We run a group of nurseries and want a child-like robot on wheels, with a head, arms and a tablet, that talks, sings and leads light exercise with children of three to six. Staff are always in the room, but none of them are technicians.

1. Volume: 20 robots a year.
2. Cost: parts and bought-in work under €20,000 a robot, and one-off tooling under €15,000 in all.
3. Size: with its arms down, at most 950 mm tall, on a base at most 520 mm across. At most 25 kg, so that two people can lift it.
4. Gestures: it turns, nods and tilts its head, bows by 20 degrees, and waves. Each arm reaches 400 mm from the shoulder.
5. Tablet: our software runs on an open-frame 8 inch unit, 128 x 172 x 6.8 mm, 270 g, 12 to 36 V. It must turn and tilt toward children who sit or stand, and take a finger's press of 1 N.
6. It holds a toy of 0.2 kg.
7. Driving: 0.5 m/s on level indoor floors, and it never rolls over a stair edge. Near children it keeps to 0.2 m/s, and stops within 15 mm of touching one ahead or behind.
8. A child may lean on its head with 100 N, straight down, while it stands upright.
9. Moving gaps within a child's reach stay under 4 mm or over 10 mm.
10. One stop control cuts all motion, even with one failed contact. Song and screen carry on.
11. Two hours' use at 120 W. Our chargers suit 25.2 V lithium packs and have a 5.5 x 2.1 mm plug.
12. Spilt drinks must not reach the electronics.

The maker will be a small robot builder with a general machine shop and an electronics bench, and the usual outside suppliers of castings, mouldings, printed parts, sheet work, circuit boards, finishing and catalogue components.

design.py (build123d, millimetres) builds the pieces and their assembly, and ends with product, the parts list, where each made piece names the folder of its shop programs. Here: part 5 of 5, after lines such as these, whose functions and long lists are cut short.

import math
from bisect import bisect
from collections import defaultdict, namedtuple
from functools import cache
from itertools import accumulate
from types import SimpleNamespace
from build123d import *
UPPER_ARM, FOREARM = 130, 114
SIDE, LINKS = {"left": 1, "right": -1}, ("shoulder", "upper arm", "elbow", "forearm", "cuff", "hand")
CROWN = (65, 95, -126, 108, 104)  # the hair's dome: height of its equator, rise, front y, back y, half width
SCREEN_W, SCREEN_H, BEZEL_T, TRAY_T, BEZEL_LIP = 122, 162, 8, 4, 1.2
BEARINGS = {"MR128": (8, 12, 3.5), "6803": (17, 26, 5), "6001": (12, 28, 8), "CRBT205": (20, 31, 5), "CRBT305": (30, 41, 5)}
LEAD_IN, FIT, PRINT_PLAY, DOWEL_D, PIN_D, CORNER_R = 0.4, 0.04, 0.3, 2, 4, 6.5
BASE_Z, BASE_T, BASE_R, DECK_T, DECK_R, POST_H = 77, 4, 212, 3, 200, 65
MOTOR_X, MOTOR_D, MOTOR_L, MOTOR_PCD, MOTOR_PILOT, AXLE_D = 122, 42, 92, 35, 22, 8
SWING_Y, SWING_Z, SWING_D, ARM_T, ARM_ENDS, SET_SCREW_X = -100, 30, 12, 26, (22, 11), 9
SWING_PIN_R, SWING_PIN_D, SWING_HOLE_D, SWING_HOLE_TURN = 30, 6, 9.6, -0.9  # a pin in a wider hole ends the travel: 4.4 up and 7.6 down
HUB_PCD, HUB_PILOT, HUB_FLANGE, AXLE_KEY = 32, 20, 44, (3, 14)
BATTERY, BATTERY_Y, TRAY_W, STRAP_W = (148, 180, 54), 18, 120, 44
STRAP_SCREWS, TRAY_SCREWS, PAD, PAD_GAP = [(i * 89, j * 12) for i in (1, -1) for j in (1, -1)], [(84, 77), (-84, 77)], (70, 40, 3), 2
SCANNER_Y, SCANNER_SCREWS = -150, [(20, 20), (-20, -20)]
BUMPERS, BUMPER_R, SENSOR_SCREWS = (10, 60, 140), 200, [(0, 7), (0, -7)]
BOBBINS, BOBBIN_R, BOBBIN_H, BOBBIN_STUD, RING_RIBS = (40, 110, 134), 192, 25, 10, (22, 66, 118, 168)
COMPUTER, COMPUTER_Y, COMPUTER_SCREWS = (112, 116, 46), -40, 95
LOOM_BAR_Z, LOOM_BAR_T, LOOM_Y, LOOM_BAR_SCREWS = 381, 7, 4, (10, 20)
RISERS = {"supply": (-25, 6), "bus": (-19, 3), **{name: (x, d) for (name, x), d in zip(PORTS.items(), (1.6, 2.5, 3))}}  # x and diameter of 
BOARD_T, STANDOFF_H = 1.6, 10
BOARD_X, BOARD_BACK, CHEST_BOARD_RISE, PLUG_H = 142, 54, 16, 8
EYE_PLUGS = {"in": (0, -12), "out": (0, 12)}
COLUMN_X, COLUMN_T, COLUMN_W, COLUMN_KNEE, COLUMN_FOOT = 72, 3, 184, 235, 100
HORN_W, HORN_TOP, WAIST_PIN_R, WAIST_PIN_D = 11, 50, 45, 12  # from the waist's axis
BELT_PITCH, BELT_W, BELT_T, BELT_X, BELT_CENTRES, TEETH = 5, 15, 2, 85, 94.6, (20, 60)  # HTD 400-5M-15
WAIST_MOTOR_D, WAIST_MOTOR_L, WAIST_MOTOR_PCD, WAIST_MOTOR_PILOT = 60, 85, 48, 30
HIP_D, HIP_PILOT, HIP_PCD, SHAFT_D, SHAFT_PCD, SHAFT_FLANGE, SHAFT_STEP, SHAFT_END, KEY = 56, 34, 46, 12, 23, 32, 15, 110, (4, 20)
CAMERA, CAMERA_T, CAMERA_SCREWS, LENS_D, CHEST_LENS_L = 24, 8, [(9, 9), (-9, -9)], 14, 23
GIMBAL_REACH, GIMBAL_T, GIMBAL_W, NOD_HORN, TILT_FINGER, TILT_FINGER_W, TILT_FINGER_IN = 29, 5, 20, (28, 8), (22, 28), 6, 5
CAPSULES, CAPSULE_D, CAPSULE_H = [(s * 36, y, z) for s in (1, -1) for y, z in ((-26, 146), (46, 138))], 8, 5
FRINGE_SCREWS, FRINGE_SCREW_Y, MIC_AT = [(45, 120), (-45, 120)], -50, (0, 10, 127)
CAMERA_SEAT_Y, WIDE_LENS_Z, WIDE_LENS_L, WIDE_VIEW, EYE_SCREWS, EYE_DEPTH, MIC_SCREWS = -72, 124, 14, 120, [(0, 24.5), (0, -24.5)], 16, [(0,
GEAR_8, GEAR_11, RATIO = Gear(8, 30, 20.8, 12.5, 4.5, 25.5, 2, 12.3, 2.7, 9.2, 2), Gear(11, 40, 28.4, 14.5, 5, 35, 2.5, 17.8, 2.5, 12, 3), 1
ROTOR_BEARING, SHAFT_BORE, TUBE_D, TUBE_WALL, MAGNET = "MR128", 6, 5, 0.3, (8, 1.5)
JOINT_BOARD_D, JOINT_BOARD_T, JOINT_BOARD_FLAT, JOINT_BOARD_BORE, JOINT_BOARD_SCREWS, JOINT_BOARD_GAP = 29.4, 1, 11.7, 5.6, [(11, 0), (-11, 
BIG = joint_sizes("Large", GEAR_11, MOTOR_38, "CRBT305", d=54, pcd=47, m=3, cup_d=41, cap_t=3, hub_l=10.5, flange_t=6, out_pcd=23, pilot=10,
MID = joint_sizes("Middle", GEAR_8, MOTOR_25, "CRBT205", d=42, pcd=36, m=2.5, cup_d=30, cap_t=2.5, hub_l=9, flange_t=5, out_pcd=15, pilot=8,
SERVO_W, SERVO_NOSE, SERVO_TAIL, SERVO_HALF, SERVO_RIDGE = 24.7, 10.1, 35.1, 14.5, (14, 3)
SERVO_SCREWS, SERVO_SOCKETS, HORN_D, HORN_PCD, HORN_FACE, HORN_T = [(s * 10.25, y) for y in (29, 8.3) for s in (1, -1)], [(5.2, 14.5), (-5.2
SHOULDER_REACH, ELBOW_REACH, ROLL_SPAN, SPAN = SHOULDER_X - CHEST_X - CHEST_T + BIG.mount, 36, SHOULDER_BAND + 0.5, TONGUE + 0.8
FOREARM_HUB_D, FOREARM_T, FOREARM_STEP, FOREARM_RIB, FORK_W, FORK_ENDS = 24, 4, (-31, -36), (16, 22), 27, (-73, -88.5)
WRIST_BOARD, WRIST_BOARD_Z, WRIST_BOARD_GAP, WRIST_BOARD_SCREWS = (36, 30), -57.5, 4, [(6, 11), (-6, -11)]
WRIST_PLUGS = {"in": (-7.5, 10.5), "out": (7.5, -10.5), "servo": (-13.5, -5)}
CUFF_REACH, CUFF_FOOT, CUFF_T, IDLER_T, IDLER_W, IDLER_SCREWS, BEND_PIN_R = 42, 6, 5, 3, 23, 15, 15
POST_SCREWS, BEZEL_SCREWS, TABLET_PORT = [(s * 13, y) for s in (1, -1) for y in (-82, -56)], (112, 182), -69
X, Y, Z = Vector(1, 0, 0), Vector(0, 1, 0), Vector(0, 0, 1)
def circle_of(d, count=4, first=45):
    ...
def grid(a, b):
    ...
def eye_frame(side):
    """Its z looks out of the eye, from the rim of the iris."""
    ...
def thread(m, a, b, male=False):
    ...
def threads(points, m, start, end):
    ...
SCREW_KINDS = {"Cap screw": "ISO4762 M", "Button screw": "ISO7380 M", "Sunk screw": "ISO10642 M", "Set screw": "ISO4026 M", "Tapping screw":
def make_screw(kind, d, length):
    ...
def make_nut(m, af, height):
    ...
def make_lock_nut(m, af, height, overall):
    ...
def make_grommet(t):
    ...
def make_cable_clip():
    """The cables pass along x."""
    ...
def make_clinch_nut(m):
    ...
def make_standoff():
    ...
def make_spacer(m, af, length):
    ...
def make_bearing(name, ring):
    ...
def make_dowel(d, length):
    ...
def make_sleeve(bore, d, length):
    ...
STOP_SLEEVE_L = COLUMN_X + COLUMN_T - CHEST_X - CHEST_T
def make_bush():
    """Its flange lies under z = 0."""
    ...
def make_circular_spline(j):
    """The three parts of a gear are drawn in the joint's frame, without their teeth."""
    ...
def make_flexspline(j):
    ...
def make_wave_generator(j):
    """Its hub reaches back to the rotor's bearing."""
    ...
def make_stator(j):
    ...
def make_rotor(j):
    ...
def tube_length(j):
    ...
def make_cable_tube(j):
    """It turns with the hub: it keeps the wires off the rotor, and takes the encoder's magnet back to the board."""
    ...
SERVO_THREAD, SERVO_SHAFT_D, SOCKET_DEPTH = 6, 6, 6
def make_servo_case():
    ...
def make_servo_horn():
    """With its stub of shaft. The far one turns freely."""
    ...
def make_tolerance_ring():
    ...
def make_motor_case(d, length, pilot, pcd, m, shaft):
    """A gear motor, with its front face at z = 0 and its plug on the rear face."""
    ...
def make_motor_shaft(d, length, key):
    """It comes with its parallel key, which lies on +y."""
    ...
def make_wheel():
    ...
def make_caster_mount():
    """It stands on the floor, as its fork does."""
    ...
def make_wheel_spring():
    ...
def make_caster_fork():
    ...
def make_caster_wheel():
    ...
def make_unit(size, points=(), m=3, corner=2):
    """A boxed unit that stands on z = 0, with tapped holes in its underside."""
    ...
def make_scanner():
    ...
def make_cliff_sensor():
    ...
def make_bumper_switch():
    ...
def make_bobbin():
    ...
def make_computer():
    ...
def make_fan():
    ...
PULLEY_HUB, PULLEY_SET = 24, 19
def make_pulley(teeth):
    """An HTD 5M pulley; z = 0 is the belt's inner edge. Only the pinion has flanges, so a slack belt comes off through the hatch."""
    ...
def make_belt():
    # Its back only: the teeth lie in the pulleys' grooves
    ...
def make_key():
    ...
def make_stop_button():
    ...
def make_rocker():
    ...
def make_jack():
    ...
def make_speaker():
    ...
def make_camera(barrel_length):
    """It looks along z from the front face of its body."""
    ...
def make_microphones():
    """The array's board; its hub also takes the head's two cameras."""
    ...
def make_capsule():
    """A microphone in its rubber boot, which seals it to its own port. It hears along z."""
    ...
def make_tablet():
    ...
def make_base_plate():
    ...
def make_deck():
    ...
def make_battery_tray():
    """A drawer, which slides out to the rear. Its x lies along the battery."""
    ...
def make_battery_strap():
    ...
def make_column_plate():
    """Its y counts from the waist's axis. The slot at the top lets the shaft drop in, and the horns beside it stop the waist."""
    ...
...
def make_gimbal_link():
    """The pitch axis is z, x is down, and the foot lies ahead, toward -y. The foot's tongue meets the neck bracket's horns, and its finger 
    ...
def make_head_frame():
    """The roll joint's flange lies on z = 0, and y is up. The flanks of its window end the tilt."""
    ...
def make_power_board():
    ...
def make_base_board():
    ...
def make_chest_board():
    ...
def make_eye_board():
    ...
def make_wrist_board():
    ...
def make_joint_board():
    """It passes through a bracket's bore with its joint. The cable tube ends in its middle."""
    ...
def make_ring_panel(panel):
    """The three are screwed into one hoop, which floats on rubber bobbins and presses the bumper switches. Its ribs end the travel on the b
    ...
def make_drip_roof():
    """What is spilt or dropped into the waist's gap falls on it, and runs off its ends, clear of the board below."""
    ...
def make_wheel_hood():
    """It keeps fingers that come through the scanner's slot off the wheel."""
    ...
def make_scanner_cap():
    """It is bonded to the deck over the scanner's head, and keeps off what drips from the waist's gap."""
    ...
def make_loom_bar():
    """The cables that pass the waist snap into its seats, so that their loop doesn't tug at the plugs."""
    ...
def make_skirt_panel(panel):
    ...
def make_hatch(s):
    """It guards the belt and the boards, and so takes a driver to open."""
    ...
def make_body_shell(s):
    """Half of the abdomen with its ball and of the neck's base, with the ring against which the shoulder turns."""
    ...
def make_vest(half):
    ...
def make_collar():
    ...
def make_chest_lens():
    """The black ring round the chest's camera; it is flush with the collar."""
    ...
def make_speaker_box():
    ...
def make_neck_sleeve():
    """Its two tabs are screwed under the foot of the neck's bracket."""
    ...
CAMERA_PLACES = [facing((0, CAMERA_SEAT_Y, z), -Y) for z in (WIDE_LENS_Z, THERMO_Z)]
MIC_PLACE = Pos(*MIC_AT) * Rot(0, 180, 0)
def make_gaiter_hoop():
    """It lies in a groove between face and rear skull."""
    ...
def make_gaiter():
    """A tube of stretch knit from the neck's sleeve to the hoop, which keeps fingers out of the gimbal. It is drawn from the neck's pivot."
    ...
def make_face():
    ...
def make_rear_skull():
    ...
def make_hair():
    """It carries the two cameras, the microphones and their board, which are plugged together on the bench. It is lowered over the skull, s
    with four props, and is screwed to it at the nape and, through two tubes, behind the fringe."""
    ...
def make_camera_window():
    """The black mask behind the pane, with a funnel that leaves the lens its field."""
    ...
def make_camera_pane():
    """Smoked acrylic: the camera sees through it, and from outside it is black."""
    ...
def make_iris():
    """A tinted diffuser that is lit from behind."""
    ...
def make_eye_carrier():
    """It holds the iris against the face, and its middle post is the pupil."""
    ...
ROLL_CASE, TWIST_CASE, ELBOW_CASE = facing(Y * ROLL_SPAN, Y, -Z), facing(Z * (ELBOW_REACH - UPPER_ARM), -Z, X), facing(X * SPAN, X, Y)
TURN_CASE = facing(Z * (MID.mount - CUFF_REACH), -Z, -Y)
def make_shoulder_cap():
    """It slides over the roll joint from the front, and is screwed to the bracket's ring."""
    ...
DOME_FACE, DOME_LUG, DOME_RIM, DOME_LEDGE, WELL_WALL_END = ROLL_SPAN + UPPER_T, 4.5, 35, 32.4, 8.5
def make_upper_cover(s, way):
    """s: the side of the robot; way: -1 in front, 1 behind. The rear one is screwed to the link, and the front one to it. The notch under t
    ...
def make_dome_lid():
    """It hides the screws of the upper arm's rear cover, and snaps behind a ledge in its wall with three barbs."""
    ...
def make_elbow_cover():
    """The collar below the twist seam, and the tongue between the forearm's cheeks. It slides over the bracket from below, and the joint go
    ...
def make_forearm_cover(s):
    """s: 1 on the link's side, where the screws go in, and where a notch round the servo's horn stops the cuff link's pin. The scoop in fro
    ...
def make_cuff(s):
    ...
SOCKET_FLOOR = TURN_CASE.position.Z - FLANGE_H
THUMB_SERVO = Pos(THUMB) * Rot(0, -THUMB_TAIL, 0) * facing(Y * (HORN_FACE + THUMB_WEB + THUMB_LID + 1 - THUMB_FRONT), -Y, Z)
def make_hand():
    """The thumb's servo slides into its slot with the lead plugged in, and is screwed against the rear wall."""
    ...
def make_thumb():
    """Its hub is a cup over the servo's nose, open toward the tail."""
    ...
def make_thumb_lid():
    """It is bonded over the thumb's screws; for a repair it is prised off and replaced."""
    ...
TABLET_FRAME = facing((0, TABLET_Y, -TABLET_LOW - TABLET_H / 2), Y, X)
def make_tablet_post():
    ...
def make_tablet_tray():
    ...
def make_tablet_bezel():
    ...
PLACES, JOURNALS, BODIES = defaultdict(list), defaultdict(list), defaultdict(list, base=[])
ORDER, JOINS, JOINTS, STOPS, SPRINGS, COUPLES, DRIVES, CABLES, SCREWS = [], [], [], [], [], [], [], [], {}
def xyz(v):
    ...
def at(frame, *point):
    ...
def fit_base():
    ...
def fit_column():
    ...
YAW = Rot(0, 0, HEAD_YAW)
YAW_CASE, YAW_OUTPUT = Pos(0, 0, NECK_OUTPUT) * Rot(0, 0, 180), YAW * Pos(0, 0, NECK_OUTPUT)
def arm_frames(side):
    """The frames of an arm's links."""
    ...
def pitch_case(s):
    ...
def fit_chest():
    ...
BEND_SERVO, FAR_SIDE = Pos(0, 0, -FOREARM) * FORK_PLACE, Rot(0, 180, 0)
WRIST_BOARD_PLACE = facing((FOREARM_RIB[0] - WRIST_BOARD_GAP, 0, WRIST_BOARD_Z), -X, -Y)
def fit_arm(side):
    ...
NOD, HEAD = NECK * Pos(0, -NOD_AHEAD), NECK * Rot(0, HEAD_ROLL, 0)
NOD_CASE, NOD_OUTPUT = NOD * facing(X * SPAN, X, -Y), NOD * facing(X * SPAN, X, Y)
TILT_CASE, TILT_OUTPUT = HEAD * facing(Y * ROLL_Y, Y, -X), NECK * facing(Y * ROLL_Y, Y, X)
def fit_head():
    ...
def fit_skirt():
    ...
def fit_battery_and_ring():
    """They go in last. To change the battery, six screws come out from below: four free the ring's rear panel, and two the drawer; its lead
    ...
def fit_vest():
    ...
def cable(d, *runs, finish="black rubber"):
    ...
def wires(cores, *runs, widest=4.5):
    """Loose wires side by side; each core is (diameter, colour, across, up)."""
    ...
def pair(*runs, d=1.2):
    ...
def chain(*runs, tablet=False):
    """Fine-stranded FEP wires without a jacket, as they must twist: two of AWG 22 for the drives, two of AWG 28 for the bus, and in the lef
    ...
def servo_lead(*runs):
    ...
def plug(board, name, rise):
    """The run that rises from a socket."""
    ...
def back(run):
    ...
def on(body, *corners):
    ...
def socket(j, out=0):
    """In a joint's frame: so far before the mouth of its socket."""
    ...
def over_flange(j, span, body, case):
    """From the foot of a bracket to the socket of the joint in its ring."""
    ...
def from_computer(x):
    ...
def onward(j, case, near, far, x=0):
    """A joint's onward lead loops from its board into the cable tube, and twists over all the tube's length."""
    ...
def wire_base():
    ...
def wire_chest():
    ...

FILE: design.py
def wire_arm(side):
    """The joints hang on one chain: each has a socket, and a lead that passes through its cable tube, where it only twists, to the next one's socket."""
    sh, up, el, fa, cu, ha = arm_frames(side)
    shoulder, upper, elbow, forearm, cuff, hand = (f"{side} {link}" for link in LINKS)
    left, board, z = side == "left", fa * WRIST_BOARD_PLACE, at(TWIST_CASE, *socket(MID)).Z
    inner, outer, wrist = -FORK_HALF - 1.4, -SPAN - IDLER_T - 1.8, fa * Pos(0, 0, -FOREARM)

    def wrist_plug(name, rise):
        return forearm, board, (*WRIST_PLUGS[name], PLUG_H), (*WRIST_PLUGS[name], PLUG_H + rise)

    def servo_socket(body, servo, k, out):
        return body, servo, (*SERVO_SOCKETS[k], SOCKET_DEPTH - SERVO_HALF), (*SERVO_SOCKETS[k], out)

    chain(*onward(BIG, pitch_case(SIDE[side]), "torso", shoulder), over_flange(BIG, ROLL_SPAN, shoulder, sh * ROLL_CASE), tablet=left)
    chain(*onward(BIG, sh * ROLL_CASE, shoulder, upper), (upper, up, (0, DOME_FACE + 1.5, 0), (0, DOME_FACE + 1.5, -14), (0, 24.5, -26), (0, 24, -41), (0, 14, -41.5), (8, 8, -41.5), (8, -21, -41.5), (0, -21, z)),
          (upper, up * TWIST_CASE, socket(MID)), tablet=left)
    chain(*onward(MID, up * TWIST_CASE, upper, elbow), over_flange(MID, SPAN, elbow, el * ELBOW_CASE), tablet=left)
    x = SPAN + FOREARM_T + 1.5
    chain(*onward(MID, el * ELBOW_CASE, elbow, forearm), (forearm, fa, (x, 0, 0), (x, 0, -11), (22, 0, -21), (22, 0, -36), (-6, 4, -37)), back(wrist_plug("in", 10)), tablet=left)
    servo_lead(wrist_plug("servo", 12), (forearm, fa, (inner, SERVO_SOCKETS[0][0], -66)), back(servo_socket(forearm, fa * BEND_SERVO, 0, inner)))
    chain(wrist_plug("out", 12), (forearm, fa, (inner, 0, -68)), (forearm, wrist, (inner, 0, 15), (outer, 0, 13.2)), (cuff, cu, (outer, 0, 0), (outer, 0, IDLER_WIRES_Y)), (cuff, cu * TURN_CASE, socket(MID)), tablet=left)
    if left:
        end = at(TABLET_FRAME, 0, TABLET_PORT, -BEZEL_T)
        wires([(0.8, "orange", 0.5, 0), (1.1, "black", -0.5, 0)], *onward(MID, cu * TURN_CASE, cuff, hand), (hand, ha, (0, 0, end.Z), end))
    else:  # the thumb's servo hangs on the second socket of the wrist's
        z, low = IDLER_WIRES_Y + 3, -SERVO_HALF - 4
        servo_lead(servo_socket(forearm, fa * BEND_SERVO, 1, outer), (cuff, cu, (outer, -2.6, 0), (outer, -2.6, z), (0, 0, z)), (hand, cu, (0, 0, z - 6)), (hand, ha, (0, 0, SOCKET_FLOOR - 4)),
                   (hand, ha * THUMB_SERVO, (14.5, 23, -8), (14.5, 23, low), (SERVO_SOCKETS[0][0], 22, low)), back(servo_socket(hand, ha * THUMB_SERVO, 0, low)))


def through_neck(x, y):
    """Up the yaw axis, through the cable tube, and in a loop behind the gimbal."""
    return (on("torso", (x, y, 540), (x, y, 560)), ("neck", YAW, (x, y, 624), (x, y, 634), (4 * y, 22, 643)), ("head", HEAD, (4 * y, 40, -4), (4 * y, 38, 26), (4 * y, 16, 40)))


def wire_head():
    chain(*onward(MID, YAW_CASE, "torso", "neck", 0.9), ("neck", YAW, (-0.9, 0, 624), (-0.9, 0, 632)), over_flange(MID, SPAN, "neck", NOD_CASE))
    x, r, end = SPAN + GIMBAL_T + 1.5, MID.d / 2 + 0.5, MID.board - 9
    chain(*onward(MID, NOD_CASE, "neck", "gimbal"), ("gimbal", NOD, (x, 0, 0), (x, 0, r + 2), (8, -4, r + 2), (0, -r, 12), (0, -r, 0)), ("head", TILT_CASE, (0, 0, 0), (0, 0, end), (0, JOINT_BOARD_FLAT + 7.5, end), socket(MID, 7.5), socket(MID)))
    (x, d), board = RISERS["head"], HEAD * MIC_PLACE
    loop = ("head", HEAD, (-10, -20, 52), (-48, -20, 66), (-44, 36, 76), (44, 36, 84), (44, -22, 92))  # 250 to spare, so that the hair is plugged in while it stands beside the head
    cable(d, *from_computer(x), on("torso", (x, LOOM_Y, 510)), *through_neck(0.95, 0.8), loop, ("head", board, (-17, -10, 28), (-17, -10, 3)))
    for place, x in zip(CAMERA_PLACES, (-13, 13)):
        cable(2.5, ("head", board, (x, -10, 3), (x, -10, 28)), ("head", HEAD * place, (0, 0, -28), (0, 0, -CAMERA_T)))
    for x, y, z in CAPSULES:
        rim = Vector(x, y - MIC_AT[1]).normalized() * 30 + Vector(MIC_AT) - Z * 1.5
        pair(("head", HEAD, rim, (x, y, rim.Z), (x, y, z - CAPSULE_H)), d=0.65)
    eyes, low = [HEAD * eye_frame(s) for s in (1, -1)], -EYE_DEPTH - BOARD_T
    pair(plug("chest", "eyes", 12), on("torso", (34, -76, 529), (12, -20, 526)), *through_neck(0.95, -0.9), ("head", HEAD, (40, -10, 40)), ("head", eyes[0], (*EYE_PLUGS["in"], low - 20), (*EYE_PLUGS["in"], low - 4)), d=0.65)
    pair(("head", eyes[0], (*EYE_PLUGS["out"], low - 4), (*EYE_PLUGS["out"], low - 24)), ("head", HEAD, (0, -38, 46)), ("head", eyes[1], (*EYE_PLUGS["in"], low - 20), (*EYE_PLUGS["in"], low - 4)), d=0.65)


# ---------------------------------------------------------------- the product

ALLOY, LINK_ALLOY, BENDING_ALLOY, NYLON = "aluminium 6061-T6", "aluminium 7075-T6", "aluminium 5052-H32", "PA12"
WHITE, BROWN, BLACK, ANODISED = "#efede6 paint", "#74432f paint", "#14161a paint", "anodised aluminium"
SERVO_TYPE = "serial bus servo STS3250, 12 V, steel gears, 4.9 N m at stall, with magnetic encoder and two horns"
WHEEL_MOTOR_TYPE = "brushless gear motor 42 mm, 18 to 36 V 40 W, planetary 25:1, keyed 8 mm shaft, with encoder and CAN driver"
WAIST_MOTOR_TYPE = "brushless servo gear motor 60 mm, 18 to 36 V 40 W, reducer 50:1, keyed 12 mm shaft, with holding brake, two encoders and CAN driver"
CASTER_TYPE, ROTOR_BEARING_TYPE = "swivel castor 50 mm with a 42 x 42 plate", "miniature ball bearing MR128ZZ, 8 x 12 x 3.5"


def made(name, material, finish):
    return {"folder": name.lower().replace(" ", "_"), "material": material, "finish": finish}


def unit(name, finish, grams, tapped_holes=(), material="ABS"):
    return {"bought": name, "finish": finish, "material": material, "grams": grams, "threads": list(tapped_holes)}


def joint_pieces(j, gear_grams, motor_grams, roller_grams, torque):
    gear, motor = f"strain wave gear component set CSF-{j.gear.size}-{RATIO}", f"frameless brushless motor {j.motor.d} mm with Hall sensors, 24 V, {torque} N m rated"
    roller = "crossed roller bearing {}, {} x {} x {}".format(j.roller, *BEARINGS[j.roller])
    turned_pieces = {"hub": LINK_ALLOY, "joint cap": LINK_ALLOY, "gear housing": ALLOY, "bearing plate": ALLOY, "motor housing": ALLOY}
    return {**{f"{j.name} {piece}": made(f"{j.name} {piece}", alloy, ANODISED) for piece, alloy in turned_pieces.items()},
            f"{j.name} rotor shaft": made(f"{j.name} rotor shaft", "stainless steel 303", "stainless steel"),
            f"{j.name} cable tube": unit(f"stainless capillary tube {TUBE_D} x {TUBE_WALL}, cut to {tube_length(j):g} and deburred", "stainless steel", 2, material="stainless steel 304"),
            **{f"{j.name} {piece}": unit(gear, "steel", grams, material="alloy steel 42CrMo4") for piece, grams in zip(("circular spline", "flexspline", "wave generator"), gear_grams)},
            **{f"{j.name} {piece}": unit(motor, "dark grey paint", grams, material="electrical steel M270-35A") for piece, grams in zip(("stator", "rotor"), motor_grams)},
            **{f"Bearing {j.roller} {ring}": unit(roller, "steel", grams, material="bearing steel 100Cr6") for ring, grams in zip(("outer", "inner"), roller_grams)}}


def spacer_threads(m, length):
    return threads([(0, 0)], m, 0, 3 * m) + threads([(0, 0)], m, length, length - 3 * m)


def placed(name, piece):
    return [place * piece for place in PLACES[name]]


def screws(name):
    return placed(name, make_screw(*SCREWS[name]))


if __name__ == "__main__":
    fit_base()
    fit_column()
    fit_chest()
    fit_skirt()
    fit_arm("left")
    fit_arm("right")
    fit_vest()
    fit_head()
    fit_battery_and_ring()
    wire_base()
    wire_chest()
    wire_arm("left")
    wire_arm("right")
    wire_head()
    assembly = Compound(children=[
        *placed("Base plate", make_base_plate()),  # Base plate
        *placed("Deck post", make_spacer(5, 10, POST_H)),  # Deck post
        *placed("Swing shaft", make_swing_shaft()),  # Swing shaft
        *placed("Pivot block", make_pivot_block()),  # Pivot block
        *placed("Pivot bush", make_bush()),  # Pivot bush
        *placed("Swing arm left", make_swing_arm(1)),  # Swing arm left
        *placed("Swing arm right", make_swing_arm(-1)),  # Swing arm right
        *placed("Dowel 6x24", make_dowel(SWING_PIN_D, 2 * SWING_PIN_DEPTH)),  # Dowel 6x24
        *placed("Dowel 4x20", make_dowel(PIN_D, 20)),  # Dowel 4x20
        *placed("Wheel spring", make_wheel_spring()),  # Wheel spring
        *placed("Dowel 4x8", make_dowel(PIN_D, 8)),  # Dowel 4x8
        *placed("Bearing 6803 outer", make_bearing("6803", "outer")),  # Bearing 6803 outer
        *placed("Bearing 6803 inner", make_bearing("6803", "inner")),  # Bearing 6803 inner
        *placed("Wheel motor", make_motor_case(MOTOR_D, MOTOR_L, MOTOR_PILOT, MOTOR_PCD, 3, AXLE_D)),  # Wheel motor
        *placed("Wheel motor shaft", make_motor_shaft(AXLE_D, ARM_T - 1, AXLE_KEY)),  # Wheel motor shaft
        *placed("Wheel hub", make_wheel_hub()),  # Wheel hub
        *placed("Wheel", make_wheel()),  # Wheel
        *placed("Caster mount", make_caster_mount()),  # Caster mount
        *placed("Caster fork", make_caster_fork()),  # Caster fork
        *placed("Caster wheel", make_caster_wheel()),  # Caster wheel
        *placed("Wheel hood", make_wheel_hood()),  # Wheel hood
        *placed("Cliff sensor", make_cliff_sensor()),  # Cliff sensor
        *placed("Bumper switch", make_bumper_switch()),  # Bumper switch
        *placed("Laser scanner", make_scanner()),  # Laser scanner
        *placed("Base grommet", make_grommet(BASE_T)),  # Base grommet
        *placed("Cable clip", make_cable_clip()),  # Cable clip
        *placed("Battery strap", make_battery_strap()),  # Battery strap
        *placed("Battery pad", make_unit(PAD)),  # Battery pad
        *placed("Deck", make_deck()),  # Deck
        *placed("Deck grommet", make_grommet(DECK_T)),  # Deck grommet
        *placed("Scanner cap", make_scanner_cap()),  # Scanner cap
        *placed("Standoff", make_standoff()),  # Standoff
        *placed("Power board", make_power_board()),  # Power board
        *placed("Base board", make_base_board()),  # Base board
        *placed("Computer", make_computer()),  # Computer
        *placed("Column plate", make_column_plate()),  # Column plate
        *placed("Clinch nut M4", make_clinch_nut(4)),  # Clinch nut M4
        *placed("Skirt rib", make_skirt_rib()),  # Skirt rib
        *placed("Waist motor", make_motor_case(WAIST_MOTOR_D, WAIST_MOTOR_L, WAIST_MOTOR_PILOT, WAIST_MOTOR_PCD, 4, SHAFT_D)),  # Waist motor
        *placed("Waist motor shaft", make_motor_shaft(SHAFT_D, SHAFT_END - COLUMN_X, KEY)),  # Waist motor shaft
        *placed("Column brace", make_column_brace()),  # Column brace
        *placed("Clinch nut M3", make_clinch_nut(3)),  # Clinch nut M3
        *placed("Fan", make_fan()),  # Fan

        *placed("Drip roof", make_drip_roof()),  # Drip roof
        *placed("Chest plate", make_chest_plate()),  # Chest plate
        *placed("Large gear housing", make_gear_housing(BIG)),  # Large gear housing
        *placed("Large hub", make_joint_hub(BIG)),  # Large hub
        *placed("Large flexspline", make_flexspline(BIG)),  # Large flexspline
        *placed("Large cable tube", make_cable_tube(BIG)),  # Large cable tube
        *placed("Large joint cap", make_joint_cap(BIG)),  # Large joint cap
        *placed("Large circular spline", make_circular_spline(BIG)),  # Large circular spline
        *placed("Large bearing plate", make_bearing_plate(BIG)),  # Large bearing plate
        *placed("Large rotor shaft", make_rotor_shaft(BIG)),  # Large rotor shaft
        *placed("Large rotor", make_rotor(BIG)),  # Large rotor
        *placed("Large wave generator", make_wave_generator(BIG)),  # Large wave generator
        *placed("Large motor housing", make_motor_housing(BIG)),  # Large motor housing
        *placed("Large stator", make_stator(BIG)),  # Large stator
        *placed("Bearing CRBT305 outer", make_bearing(BIG.roller, "outer")),  # Bearing CRBT305 outer
        *placed("Bearing CRBT305 inner", make_bearing(BIG.roller, "inner")),  # Bearing CRBT305 inner
        *placed("Middle gear housing", make_gear_housing(MID)),  # Middle gear housing
        *placed("Middle hub", make_joint_hub(MID)),  # Middle hub
        *placed("Middle flexspline", make_flexspline(MID)),  # Middle flexspline
        *placed("Middle cable tube", make_cable_tube(MID)),  # Middle cable tube
        *placed("Middle joint cap", make_joint_cap(MID)),  # Middle joint cap
        *placed("Middle circular spline", make_circular_spline(MID)),  # Middle circular spline
        *placed("Middle bearing plate", make_bearing_plate(MID)),  # Middle bearing plate
        *placed("Middle rotor shaft", make_rotor_shaft(MID)),  # Middle rotor shaft
        *placed("Middle rotor", make_rotor(MID)),  # Middle rotor
        *placed("Middle wave generator", make_wave_generator(MID)),  # Middle wave generator
        *placed("Middle motor housing", make_motor_housing(MID)),  # Middle motor housing
        *placed("Middle stator", make_stator(MID)),  # Middle stator
        *placed("Bearing CRBT205 outer", make_bearing(MID.roller, "outer")),  # Bearing CRBT205 outer
        *placed("Bearing CRBT205 inner", make_bearing(MID.roller, "inner")),  # Bearing CRBT205 inner
        *placed("Bearing MR128 outer", make_bearing(ROTOR_BEARING, "outer")),  # Bearing MR128 outer
        *placed("Bearing MR128 inner", make_bearing(ROTOR_BEARING, "inner")),  # Bearing MR128 inner
        *placed("Encoder magnet", make_sleeve(TUBE_D, *MAGNET)),  # Encoder magnet
        *placed("Joint board", make_joint_board()),  # Joint board
        *placed("Board spacer", make_sleeve(2.2, 4, JOINT_BOARD_GAP)),  # Board spacer
        *placed("Stop sleeve", make_sleeve(5.3, WAIST_PIN_D, STOP_SLEEVE_L)),  # Stop sleeve
        *placed("Stop nut", make_lock_nut(5, 8, 4.7, 6.2)),  # Stop nut
        *placed("Waist shaft", make_waist_shaft()),  # Waist shaft
        *placed("Loom bar", make_loom_bar()),  # Loom bar
        *placed("Chest panel", make_chest_panel()),  # Chest panel
        *placed("Chest board", make_chest_board()),  # Chest board
        *placed("Chest camera", make_camera(CHEST_LENS_L)),  # Chest camera
        *placed("Speaker", make_speaker()),  # Speaker
        *placed("Speaker box", make_speaker_box()),  # Speaker box
        *placed("Neck plate", make_neck_plate()),  # Neck plate
        *placed("Waist housing", make_waist_housing()),  # Waist housing
        *placed("Bearing 6001 outer", make_bearing("6001", "outer")),  # Bearing 6001 outer
        *placed("Bearing 6001 inner", make_bearing("6001", "inner")),  # Bearing 6001 inner
        *placed("Key", make_key()),  # Key
        *placed("Waist pulley", make_pulley(TEETH[1])),  # Waist pulley
        *placed("Waist pinion", make_pulley(TEETH[0])),  # Waist pinion
        *placed("Belt", make_belt()),  # Belt
        *placed("Body shell left", make_body_shell(1)),  # Body shell left
        *placed("Body shell right", make_body_shell(-1)),  # Body shell right
        *placed("Collar", make_collar()),  # Collar
        *placed("Chest lens", make_chest_lens()),  # Chest lens
        *placed("Skirt left", make_skirt_panel("left")),  # Skirt left
        *placed("Hatch left", make_hatch(1)),  # Hatch left
        *placed("Skirt right", make_skirt_panel("right")),  # Skirt right
        *placed("Hatch right", make_hatch(-1)),  # Hatch right
        *placed("Skirt rear", make_skirt_panel("rear")),  # Skirt rear
        *placed("Stop button", make_stop_button()),  # Stop button
        *placed("Stop button nut", make_nut(16, 19, 4)),  # Stop button nut
        *placed("Charging socket", make_jack()),  # Charging socket
        *placed("Socket nut", make_nut(8, 13, 4)),  # Socket nut
        *placed("Main switch", make_rocker()),  # Main switch
        *placed("Dowel 2x6", make_dowel(DOWEL_D, 6)),  # Dowel 2x6
        *placed("Shoulder bracket", make_shoulder_bracket()),  # Shoulder bracket
        *placed("Shoulder cap", make_shoulder_cap()),  # Shoulder cap
        *placed("Upper link", make_upper_link()),  # Upper link
        *placed("Elbow bracket", make_elbow_bracket()),  # Elbow bracket
        *placed("Elbow cover", make_elbow_cover()),  # Elbow cover
        *placed("Upper cover left front", make_upper_cover(1, -1)),  # Upper cover left front
        *placed("Dome lid", make_dome_lid()),  # Dome lid
        *placed("Upper cover left rear", make_upper_cover(1, 1)),  # Upper cover left rear
        *placed("Forearm link", make_forearm_link()),  # Forearm link
        *placed("Servo case", make_servo_case()),  # Servo case
        *placed("Servo horn", make_servo_horn()),  # Servo horn
        *placed("Wrist board", make_wrist_board()),  # Wrist board
        *placed("Wrist spacer", make_sleeve(2.7, 5, WRIST_BOARD_GAP)),  # Wrist spacer
        *placed("Forearm cover plain", make_forearm_cover(-1)),  # Forearm cover plain
        *placed("Forearm cover screwed", make_forearm_cover(1)),  # Forearm cover screwed
        *placed("Cuff link", make_cuff_link()),  # Cuff link
        *placed("Tolerance ring", make_tolerance_ring()),  # Tolerance ring
        *placed("Clutch hub", make_clutch_hub()),  # Clutch hub
        *placed("Wrist flange", make_wrist_flange()),  # Wrist flange
        *placed("Wrist idler", make_wrist_idler()),  # Wrist idler
        *placed("Cuff plain", make_cuff(-1)),  # Cuff plain
        *placed("Cuff screwed", make_cuff(1)),  # Cuff screwed
        *placed("Tablet post", make_tablet_post()),  # Tablet post
        *placed("Tablet tray", make_tablet_tray()),  # Tablet tray
        *placed("Tablet", make_tablet()),  # Tablet
        *placed("Tablet bezel", make_tablet_bezel()),  # Tablet bezel
        *placed("Hand", make_hand()),  # Hand
        *placed("Thumb", make_thumb()),  # Thumb
        *placed("Thumb lid", make_thumb_lid()),  # Thumb lid
        *placed("Upper cover right front", make_upper_cover(-1, -1)),  # Upper cover right front
        *placed("Upper cover right rear", make_upper_cover(-1, 1)),  # Upper cover right rear
        *placed("Vest front", make_vest("front")),  # Vest front
        *placed("Vest back", make_vest("back")),  # Vest back
        *placed("Neck bracket", make_neck_bracket()),  # Neck bracket
        *placed("Neck sleeve", make_neck_sleeve()),  # Neck sleeve
        *placed("Gaiter hoop", make_gaiter_hoop()),  # Gaiter hoop
        *placed("Gaiter", make_gaiter()),  # Gaiter
        *placed("Gimbal link", make_gimbal_link()),  # Gimbal link
        *placed("Dowel 4x10", make_dowel(PIN_D, 10)),  # Dowel 4x10
        *placed("Head frame", make_head_frame()),  # Head frame
        *placed("Microphones", make_microphones()),  # Microphones
        *placed("Face", make_face()),  # Face
        *placed("Iris", make_iris()),  # Iris
        *placed("Eye carrier", make_eye_carrier()),  # Eye carrier
        *placed("Eye board", make_eye_board()),  # Eye board
        *placed("Rear skull", make_rear_skull()),  # Rear skull
        *placed("Hair", make_hair()),  # Hair
        *placed("Camera window", make_camera_window()),  # Camera window
        *placed("Camera pane", make_camera_pane()),  # Camera pane
        *placed("Capsule", make_capsule()),  # Capsule
        *placed("Wide camera", make_camera(WIDE_LENS_L)),  # Wide camera
        *placed("Thermal camera", make_camera(34)),  # Thermal camera
        *placed("Battery tray", make_battery_tray()),  # Battery tray
        *placed("Battery", make_unit(BATTERY)),  # Battery
        *placed("Ring left", make_ring_panel("left")),  # Ring left
        *placed("Bobbin", make_bobbin()),  # Bobbin
        *placed("Bobbin nut", make_lock_nut(4, 7, 3.2, 5)),  # Bobbin nut
        *placed("Ring right", make_ring_panel("right")),  # Ring right
        *placed("Ring rear", make_ring_panel("rear")),  # Ring rear
        *screws("Button screw M2.5x6"),  # Button screw M2.5x6
        *screws("Button screw M2.5x8"),  # Button screw M2.5x8
        *screws("Button screw M3x6"),  # Button screw M3x6
        *screws("Button screw M3x8"),  # Button screw M3x8
        *screws("Button screw M3x10"),  # Button screw M3x10
        *screws("Button screw M4x6"),  # Button screw M4x6
        *screws("Button screw M4x8"),  # Button screw M4x8
        *screws("Button screw M4x10"),  # Button screw M4x10
        *screws("Button screw M4x12"),  # Button screw M4x12
        *screws("Cap screw M2x6"),  # Cap screw M2x6
        *screws("Cap screw M2x8"),  # Cap screw M2x8
        *screws("Cap screw M2x10"),  # Cap screw M2x10
        *screws("Cap screw M2x12"),  # Cap screw M2x12
        *screws("Cap screw M2.5x8"),  # Cap screw M2.5x8
        *screws("Cap screw M2.5x10"),  # Cap screw M2.5x10
        *screws("Cap screw M2.5x12"),  # Cap screw M2.5x12
        *screws("Cap screw M3x8"),  # Cap screw M3x8
        *screws("Cap screw M3x10"),  # Cap screw M3x10
        *screws("Cap screw M3x20"),  # Cap screw M3x20
        *screws("Cap screw M3x30"),  # Cap screw M3x30
        *screws("Cap screw M4x8"),  # Cap screw M4x8
        *screws("Cap screw M4x10"),  # Cap screw M4x10
        *screws("Cap screw M4x14"),  # Cap screw M4x14
        *screws("Cap screw M5x6"),  # Cap screw M5x6
        *screws("Cap screw M5x12"),  # Cap screw M5x12
        *screws("Cap screw M5x16"),  # Cap screw M5x16
        *screws("Cap screw M5x35"),  # Cap screw M5x35
        *screws("Set screw M4x5"),  # Set screw M4x5
        *screws("Set screw M4x6"),  # Set screw M4x6
        *screws("Sunk screw M2x30"),  # Sunk screw M2x30
        *screws("Sunk screw M2.5x8"),  # Sunk screw M2.5x8
        *screws("Sunk screw M2.5x16"),  # Sunk screw M2.5x16
        *screws("Sunk screw M2.5x35"),  # Sunk screw M2.5x35
        *screws("Sunk screw M3x8"),  # Sunk screw M3x8
        *screws("Sunk screw M3x10"),  # Sunk screw M3x10
        *screws("Tapping screw 2.2x6.5"),  # Tapping screw 2.2x6.5
        *screws("Tapping screw 2.2x9.5"),  # Tapping screw 2.2x9.5
        *screws("Tapping screw 2.2x13"),  # Tapping screw 2.2x13
        *screws("Tapping screw 2.2x16"),  # Tapping screw 2.2x16
        *screws("Tapping screw 2.9x9.5"),  # Tapping screw 2.9x9.5
        *screws("Tapping screw 2.9x13"),  # Tapping screw 2.9x13
        *screws("Tapping screw 2.9x16"),  # Tapping screw 2.9x16
    ])

    product = {
        "name": "HANAMOFLOR childcare robot",
        "yearly": 20,
        "pieces": {
            "Base plate": made("Base plate", ALLOY, ANODISED),
            "Deck post": unit("hexagon spacer M5 x 65, tapped at both ends", "aluminium", 14, spacer_threads(5, POST_H), material="aluminium 6061-T6"),
            "Swing shaft": made("Swing shaft", "stainless steel 303", "stainless steel"),
            "Pivot block": made("Pivot block", ALLOY, ANODISED),
            "Pivot bush": unit("flanged plain bush 12 x 14 x 15, dry-running plastic", "light grey plastic", 1, material="acetal (POM)"),
            "Swing arm left": made("Swing arm left", ALLOY, ANODISED),
            "Swing arm right": made("Swing arm right", ALLOY, ANODISED),
            "Dowel 6x24": {"bought": "ISO2338 6x24"},
            "Dowel 4x20": {"bought": "ISO2338 4x20"},
            "Wheel spring": made("Wheel spring", "spring steel", "steel"),
            "Dowel 4x8": {"bought": "ISO2338 4x8"},
            "Bearing 6803 outer": {"bought": "BEARING 6803"},
            "Bearing 6803 inner": {"bought": "BEARING 6803"},
            "Wheel motor": unit(WHEEL_MOTOR_TYPE, "dark grey paint", 560, threads(circle_of(MOTOR_PCD), 3, 0, -10), material="steel C45"),
            "Wheel motor shaft": unit(WHEEL_MOTOR_TYPE, "steel", 17, material="steel C45"),
            "Wheel hub": made("Wheel hub", ALLOY, ANODISED),
            "Wheel": unit("wheel 100 x 24, urethane tread on a nylon hub", "dark grey plastic", 170, material="PA6"),
            "Caster mount": unit(CASTER_TYPE, "zinc steel", 85, material="mild steel S235"),
            "Caster fork": unit(CASTER_TYPE, "zinc steel", 60, material="mild steel S235"),
            "Caster wheel": unit(CASTER_TYPE, "dark grey plastic", 35, material="PA6"),
            "Wheel hood": made("Wheel hood", NYLON, "light grey plastic"),
            "Cliff sensor": unit("infrared floor sensor 5 V, open-collector output", "black plastic", 6, threads(SENSOR_SCREWS, 3, 0, 7)),
            "Bumper switch": unit("over-travel plunger switch, 12 mm stroke, opening contact", "black plastic", 7, threads(SENSOR_SCREWS, 3, 0, 7)),
            "Laser scanner": unit("2D laser scanner 5 V 2.5 W, 240 degrees", "black plastic", 160, threads(SCANNER_SCREWS, 3, 0, 7)),
            "Base grommet": unit("rubber grommet for a 28 hole in 4 mm plate", "black rubber", 3, material="rubber EPDM"),
            "Cable clip": unit("self-adhesive flat cable clip 20 mm", "white plastic", 1, material="PA6"),
            "Battery strap": made("Battery strap", BENDING_ALLOY, "aluminium"),
            "Battery pad": unit("self-adhesive EPDM foam pad 70 x 40 x 3", "black rubber", 1, material="foam"),
            "Deck": made("Deck", ALLOY, ANODISED),
            "Deck grommet": unit("rubber grommet for a 28 hole in 3 mm plate", "black rubber", 2, material="rubber EPDM"),
            "Scanner cap": made("Scanner cap", NYLON, "light grey plastic"),
            "Standoff": {"bought": "STANDOFF M3x10"},
            "Power board": made("Power board", "FR4", "green plastic"),
            "Base board": made("Base board", "FR4", "green plastic"),
            "Computer": unit("embedded computer 12 V, 30 W including its USB ports, with heat sink and wireless link", "dark grey paint", 620, threads(grid(COMPUTER_SCREWS, COMPUTER_SCREWS), 3, 0, 7), material="aluminium 6061-T6"),
            "Column plate": made("Column plate", BENDING_ALLOY, "aluminium"),
            "Clinch nut M4": {"bought": "CLINCH M4"},
            "Skirt rib": made("Skirt rib", BENDING_ALLOY, "aluminium"),
            "Waist motor": unit(WAIST_MOTOR_TYPE, "dark grey paint", 820, threads(circle_of(WAIST_MOTOR_PCD), 4, 0, -10), material="steel C45"),
            "Waist motor shaft": unit(WAIST_MOTOR_TYPE, "steel", 52, material="steel C45"),
            "Column brace": made("Column brace", BENDING_ALLOY, "aluminium"),
            "Clinch nut M3": {"bought": "CLINCH M3"},
            "Fan": unit("fan 60 x 15, 12 V 1 W", "black plastic", 30),
            "Drip roof": made("Drip roof", NYLON, "light grey plastic"),
            "Chest plate": made("Chest plate", ALLOY, ANODISED),
            **joint_pieces(BIG, (24, 9, 17), (44, 9), (14, 7), 0.1),
            **joint_pieces(MID, (12, 5, 9), (13, 3), (10, 5), 0.032),
            "Bearing MR128 outer": unit(ROTOR_BEARING_TYPE, "steel", 0.7, material="bearing steel 100Cr6"),
            "Bearing MR128 inner": unit(ROTOR_BEARING_TYPE, "steel", 0.4, material="bearing steel 100Cr6"),
            "Encoder magnet": unit("ring magnet 8 x 5 x 1.5, N48H, magnetised across", "steel", 0.3, material="sintered steel"),
            "Joint board": made("Joint board", "FR4", "green plastic"),
            "Board spacer": unit("solder-on spacer 4 x 2.2 x 2, tinned brass", "brass", 0.2, material="brass C360"),
            "Stop sleeve": unit("steel spacer 12 x 5.3 x 24", "zinc steel", 17, material="mild steel S235"),
            "Stop nut": {"bought": "ISO7040 M5"},
            "Waist shaft": made("Waist shaft", "stainless steel 303", "stainless steel"),
            "Loom bar": made("Loom bar", NYLON, "light grey plastic"),
            "Chest panel": made("Chest panel", BENDING_ALLOY, "aluminium"),
            "Chest board": made("Chest board", "FR4", "green plastic"),
            "Chest camera": unit("USB camera module 5 V 1 W", "black plastic", 12),
            "Speaker": unit("speaker 50 mm, 8 ohm 3 W", "black plastic", 60),
            "Speaker box": made("Speaker box", NYLON, "light grey plastic"),
            "Neck plate": made("Neck plate", ALLOY, ANODISED),
            "Waist housing": made("Waist housing", ALLOY, ANODISED),
            "Bearing 6001 outer": {"bought": "BEARING 6001"},
            "Bearing 6001 inner": {"bought": "BEARING 6001"},
            "Key": unit("parallel key DIN 6885 A 4 x 4 x 20", "steel", 2, material="steel C45"),
            "Waist pulley": unit("timing pulley HTD 5M, 60 teeth, no flanges, bore 12 with keyway", "aluminium", 280, [thread(4, (0, -PULLEY_HUB / 2, PULLEY_SET), (0, -SHAFT_D / 2, PULLEY_SET))], material="aluminium 6061-T6"),
            "Waist pinion": unit("timing pulley HTD 5M, 20 teeth, bore 12 with keyway", "aluminium", 35, [thread(4, (0, -PULLEY_HUB / 2, PULLEY_SET), (0, -SHAFT_D / 2, PULLEY_SET))], material="aluminium 6061-T6"),
            "Belt": unit("timing belt HTD 400-5M-15", "black rubber", 20, material="rubber CR"),
            "Body shell left": made("Body shell left", NYLON, WHITE),
            "Body shell right": made("Body shell right", NYLON, WHITE),
            "Collar": made("Collar", NYLON, BROWN),
            "Chest lens": made("Chest lens", "resin", "black plastic"),
            "Skirt left": made("Skirt left", NYLON, WHITE),
            "Hatch left": made("Hatch left", NYLON, WHITE),
            "Skirt right": made("Skirt right", NYLON, WHITE),
            "Hatch right": made("Hatch right", NYLON, WHITE),
            "Skirt rear": made("Skirt rear", NYLON, WHITE),
            "Stop button": unit("latching stop button 16 mm, two opening contacts, 24 V 3 A", "red plastic", 25, [thread(16, (0, 0, 0), (0, 0, -12), True)]),
            "Stop button nut": unit("panel nut M16 x 1", "black plastic", 2, [thread(16, (0, 0, 0), (0, 0, 4))]),
            "Charging socket": {"bought": "JACK 5.5x2.1"},
            "Socket nut": {"bought": "ISO4035 M8x1"},
            "Main switch": {"bought": "SWITCH rocker"},
            "Dowel 2x6": {"bought": "ISO2338 2x6"},
            "Shoulder bracket": made("Shoulder bracket", LINK_ALLOY, ANODISED),
            "Shoulder cap": made("Shoulder cap", NYLON, WHITE),
            "Upper link": made("Upper link", LINK_ALLOY, ANODISED),
            "Elbow bracket": made("Elbow bracket", LINK_ALLOY, ANODISED),
            "Elbow cover": made("Elbow cover", NYLON, WHITE),
            "Upper cover left front": made("Upper cover left front", NYLON, WHITE),
            "Dome lid": made("Dome lid", NYLON, WHITE),
            "Upper cover left rear": made("Upper cover left rear", NYLON, WHITE),
            "Forearm link": made("Forearm link", LINK_ALLOY, ANODISED),
            "Servo case": unit(SERVO_TYPE, "black anodised aluminium", 70, [*threads(SERVO_SCREWS, 2, SERVO_HALF, SERVO_HALF - SERVO_THREAD), *threads(SERVO_SCREWS, 2, -SERVO_HALF, SERVO_THREAD - SERVO_HALF)], material=ALLOY),
            "Servo horn": unit(SERVO_TYPE, "aluminium", 3, threads(circle_of(HORN_PCD), 3, HORN_FACE, HORN_FACE - HORN_T), material=ALLOY),
            "Wrist board": made("Wrist board", "FR4", "green plastic"),
            "Wrist spacer": unit("solder-on spacer 5 x 2.7 x 4, tinned brass", "brass", 0.5, material="brass C360"),
            "Forearm cover plain": made("Forearm cover plain", NYLON, WHITE),
            "Forearm cover screwed": made("Forearm cover screwed", NYLON, WHITE),
            "Cuff link": made("Cuff link", LINK_ALLOY, ANODISED),
            "Tolerance ring": unit("tolerance ring 20 x 22 x 5, torque-limiting, slips at 3 N m", "stainless steel", 1, material="stainless spring steel 301"),
            "Clutch hub": made("Clutch hub", "stainless steel 303", "stainless steel"),
            "Wrist flange": made("Wrist flange", ALLOY, ANODISED),
            "Wrist idler": made("Wrist idler", ALLOY, ANODISED),
            "Cuff plain": made("Cuff plain", NYLON, BROWN),
            "Cuff screwed": made("Cuff screwed", NYLON, BROWN),
            "Tablet post": made("Tablet post", NYLON, WHITE),
            "Tablet tray": made("Tablet tray", NYLON, BLACK),
            "Tablet": unit("tablet 8 inch, open frame, 12 to 36 V 6 W, with wireless link", "#f4f7ff plastic", 270),
            "Tablet bezel": made("Tablet bezel", NYLON, BLACK),
            "Hand": made("Hand", NYLON, WHITE),
            "Thumb": made("Thumb", NYLON, WHITE),
            "Thumb lid": made("Thumb lid", NYLON, WHITE),
            "Upper cover right front": made("Upper cover right front", NYLON, WHITE),
            "Upper cover right rear": made("Upper cover right rear", NYLON, WHITE),
            "Vest front": made("Vest front", NYLON, BROWN),
            "Vest back": made("Vest back", NYLON, BROWN),
            "Neck bracket": made("Neck bracket", LINK_ALLOY, ANODISED),
            "Neck sleeve": made("Neck sleeve", NYLON, WHITE),
            "Gaiter hoop": made("Gaiter hoop", NYLON, "white plastic"),
            "Gaiter": unit("seamless elastane knit tube 60 mm, 150% stretch, cut to length", "white fabric", 3, material="fabric"),
            "Gimbal link": made("Gimbal link", LINK_ALLOY, ANODISED),
            "Dowel 4x10": {"bought": "ISO2338 4x10"},
            "Head frame": made("Head frame", ALLOY, ANODISED),
            "Microphones": unit("USB board for four microphones, with a two-port hub, 5 V 0.5 W", "black plastic", 15),
            "Face": made("Face", NYLON, WHITE),
            "Iris": made("Iris", "resin", "#7479d4 plastic"),
            "Eye carrier": made("Eye carrier", NYLON, "#30305a paint"),
            "Eye board": made("Eye board", "FR4", "green plastic"),
            "Rear skull": made("Rear skull", NYLON, WHITE),
            "Hair": made("Hair", NYLON, BROWN),
            "Camera window": made("Camera window", "resin", "black plastic"),
            "Camera pane": made("Camera pane", "acrylic", "#15151a plastic"),
            "Capsule": unit("electret microphone 6 mm in a rubber boot 8.2 x 5", "black rubber", 0.6, material="rubber"),
            "Wide camera": unit("wide-angle USB camera module 5 V 1 W", "black plastic", 12),
            "Thermal camera": unit("infrared thermometer camera 5 V 0.5 W", "black plastic", 15),
            "Battery tray": made("Battery tray", BENDING_ALLOY, "aluminium"),
            "Battery": unit("lithium-ion battery pack 25.2 V 12 Ah 300 Wh, with protection board and thermistor", "black plastic", 2300),
            "Ring left": made("Ring left", NYLON, WHITE),
            "Bobbin": unit("rubber bobbin mount 15 x 25, 40 Shore A, M4 stud and M4 socket", "black rubber", 10, [thread(4, (0, 0, BOBBIN_H), (0, 0, BOBBIN_H + BOBBIN_STUD), True), thread(4, (0, 0, 0), (0, 0, 7))], material="rubber NR"),
            "Bobbin nut": {"bought": "ISO10511 M4"},
            "Ring right": made("Ring right", NYLON, WHITE),
            "Ring rear": made("Ring rear", NYLON, WHITE),
            **{name: {"bought": f"{SCREW_KINDS[kind]}{d:g}x{length:g}"} for name, (kind, d, length) in SCREWS.items()},
        },
        "bodies": dict(BODIES),
        "joins": JOINS,
        "joints": JOINTS,
        "stops": STOPS,
        "springs": SPRINGS,
        "slings": [["Gaiter-1", "neck", "head"]],
        "couples": COUPLES,
        "drives": DRIVES,
        "rolls": {"along": [0, -1, 0], "wheels": [["left wheel", "Wheel-1"], ["right wheel", "Wheel-2"], *([body, copies[0]] for body, copies in BODIES.items() if "caster wheel" in body)]},
        "tools": [{"on": "Hand-1", "at": xyz(at(arm_frames("right")[5], 28, 0, -150)), "payload_kg": 0.2},
                  {"on": "Tablet-1", "at": xyz(at(arm_frames("left")[5] * TABLET_FRAME, 0, 0, 0)), "payload_kg": 0.1}],  # a finger on the screen
        # Rails. Battery: 25.2 V (29.4 V when full), fused at 20 A on the power board, charged through the socket, a 3 A fuse and a diode at 2 A.
        #   A 4 A fuse feeds the main switch, and that both converters, the stop button and, through a 1 A fuse and a core of its own up the left arm, the tablet.
        #   A green lead bonds the circuit's ground to the base plate.
        #   Drives: 25.2 V through two relays in series, with a 30 V suppressor; their drivers' limits add up to 16 A, and every unit on this rail takes 36 V.
        #   Each contact of the stop button feeds one coil, and the base board switches its other end (3.5 mm): button and watchdog cut every drive, and computer and tablet stay on.
        #   Only the operator's command closes them again: the base board reads both contacts for a weld, closes K2, lets 10 ohm charge the rail, closes K1, and opens the charging path.
        #   That path hangs on K1's contact of the button, so each contact cuts the drives alone.
        #   K2 at rest puts 2.2 ohm across the rail, and every motor brakes into it through its driver's diodes: the wheels stop, a held-out arm sinks slowly, and pushing the robot can't raise the rail.
        #   Wheels: a switch on the base board gives them a rail of their own. A bumper or a floor sensor brakes them and then opens it; arms, thumb, head and waist stay powered and hold.
        #   12 V, 3 A from the power board: computer (4 mm cable) and fan (a pair of leads). 5 V, 3 A from the power board: base board, chest board, floor sensors, amplifier, eyes.
        # Every drive takes its rail and the CAN bus by four cores, and each branch has a fuse:
        #   wheels (2.5 A each) and waist (2.5 A, its driver lifts the brake) from the base board, 5 mm cables of AWG 20 in JST VH plugs, 4 A fuses;
        #   each arm (3.5 A, 4 A fuse) and the neck (1.5 A, 2 A fuse) as a chain of loose wires from the chest board's Micro-Fit sockets.
        #   Each joint's board drives its motor (1 A from the rail at most), reads the Hall sensors and the output's magnet, takes the chain in a Pico-Lock socket and has the onward lead soldered in.
        #   The wrist board in each forearm passes the chain on, and gives the bus servos of wrist and thumb 12 V and their one-wire bus.
        # Base board: bus master, inertial sensor, six floor sensors (2.5 mm), three loops of two bumper switches (pairs), serial link to the computer (3 mm), bus and dimming to the chest board (3 mm).
        # Computer: scanner (3 mm) and chest camera (2.5 mm) on USB at 5 V; one USB micro-coax (1.6 mm) to the microphones' board, whose hub feeds the head's cameras (2.5 mm);
        #   sound (3 mm) to the chest board, which drives speaker and eye boards (pairs).
        # On the power board no two sockets take the same plug: the computer has a Micro-Fit and the fan a JST PH. On the base board, like sockets have like pins, and the computer's link has a JST PH.
        #   On the chest board the speaker has a two-pin XH, the eyes a two-pin PH, and the sound cable with its screen a three-pin PH.
        # Each cable ends in a keyed plug, whose housing goes on after it is threaded. The loose wires wear a braided sleeve where they pass a hole in metal,
        #   and soldered leads are staked to their board with silicone; plugs, sleeves and silicone are not drawn
        "cables": CABLES,
        "order": ORDER,
        "show": [
            {"move": {"roll": 250, "neck yaw": -30, "right shoulder pitch": 20, "left wrist twist": -25}, "seconds": 1.5},
            {"move": {"waist": 18, "neck pitch": -15, "neck yaw": 0, "right shoulder pitch": 45, "right elbow": 30, "left shoulder pitch": 18, "left wrist twist": 0}, "seconds": 1.2},
            {"move": {"waist": 0, "neck pitch": 12, "neck yaw": 30, "neck roll": 12, "left shoulder pitch": 25, "left shoulder roll": 12, "left arm twist": 12, "left elbow": -30, "left wrist bend": 6,
                      "right shoulder pitch": 90, "right shoulder roll": 10, "right elbow": 55, "right wrist twist": 60, "thumb": 35}, "seconds": 1.5},
            {"move": {"neck yaw": -20, "neck roll": -10, "right arm twist": -35, "right wrist bend": -35, "thumb": -20, "left wrist twist": 25}, "seconds": 0.9},
            {"move": {"neck yaw": 10, "neck roll": 12, "right arm twist": 20, "right wrist bend": 25, "thumb": 35, "left wrist twist": -20}, "seconds": 0.9},
            {"move": {drive["joint"]: 0 for drive in DRIVES if "wheel" not in drive["joint"]}, "seconds": 1.6},
        ],
        "spec": {"size": [None, None, 830], "grams": 20000, "volts": 25.2, "watts": 120, "run_hours": 2,
                 "loads": [{"on": "Hair-1", "newtons": 100, "way": [0, 0, -1], "at": xyz(at(HEAD, 0, 0, CROWN[0] + CROWN[1]))}]},  # a child leans on its head
    }
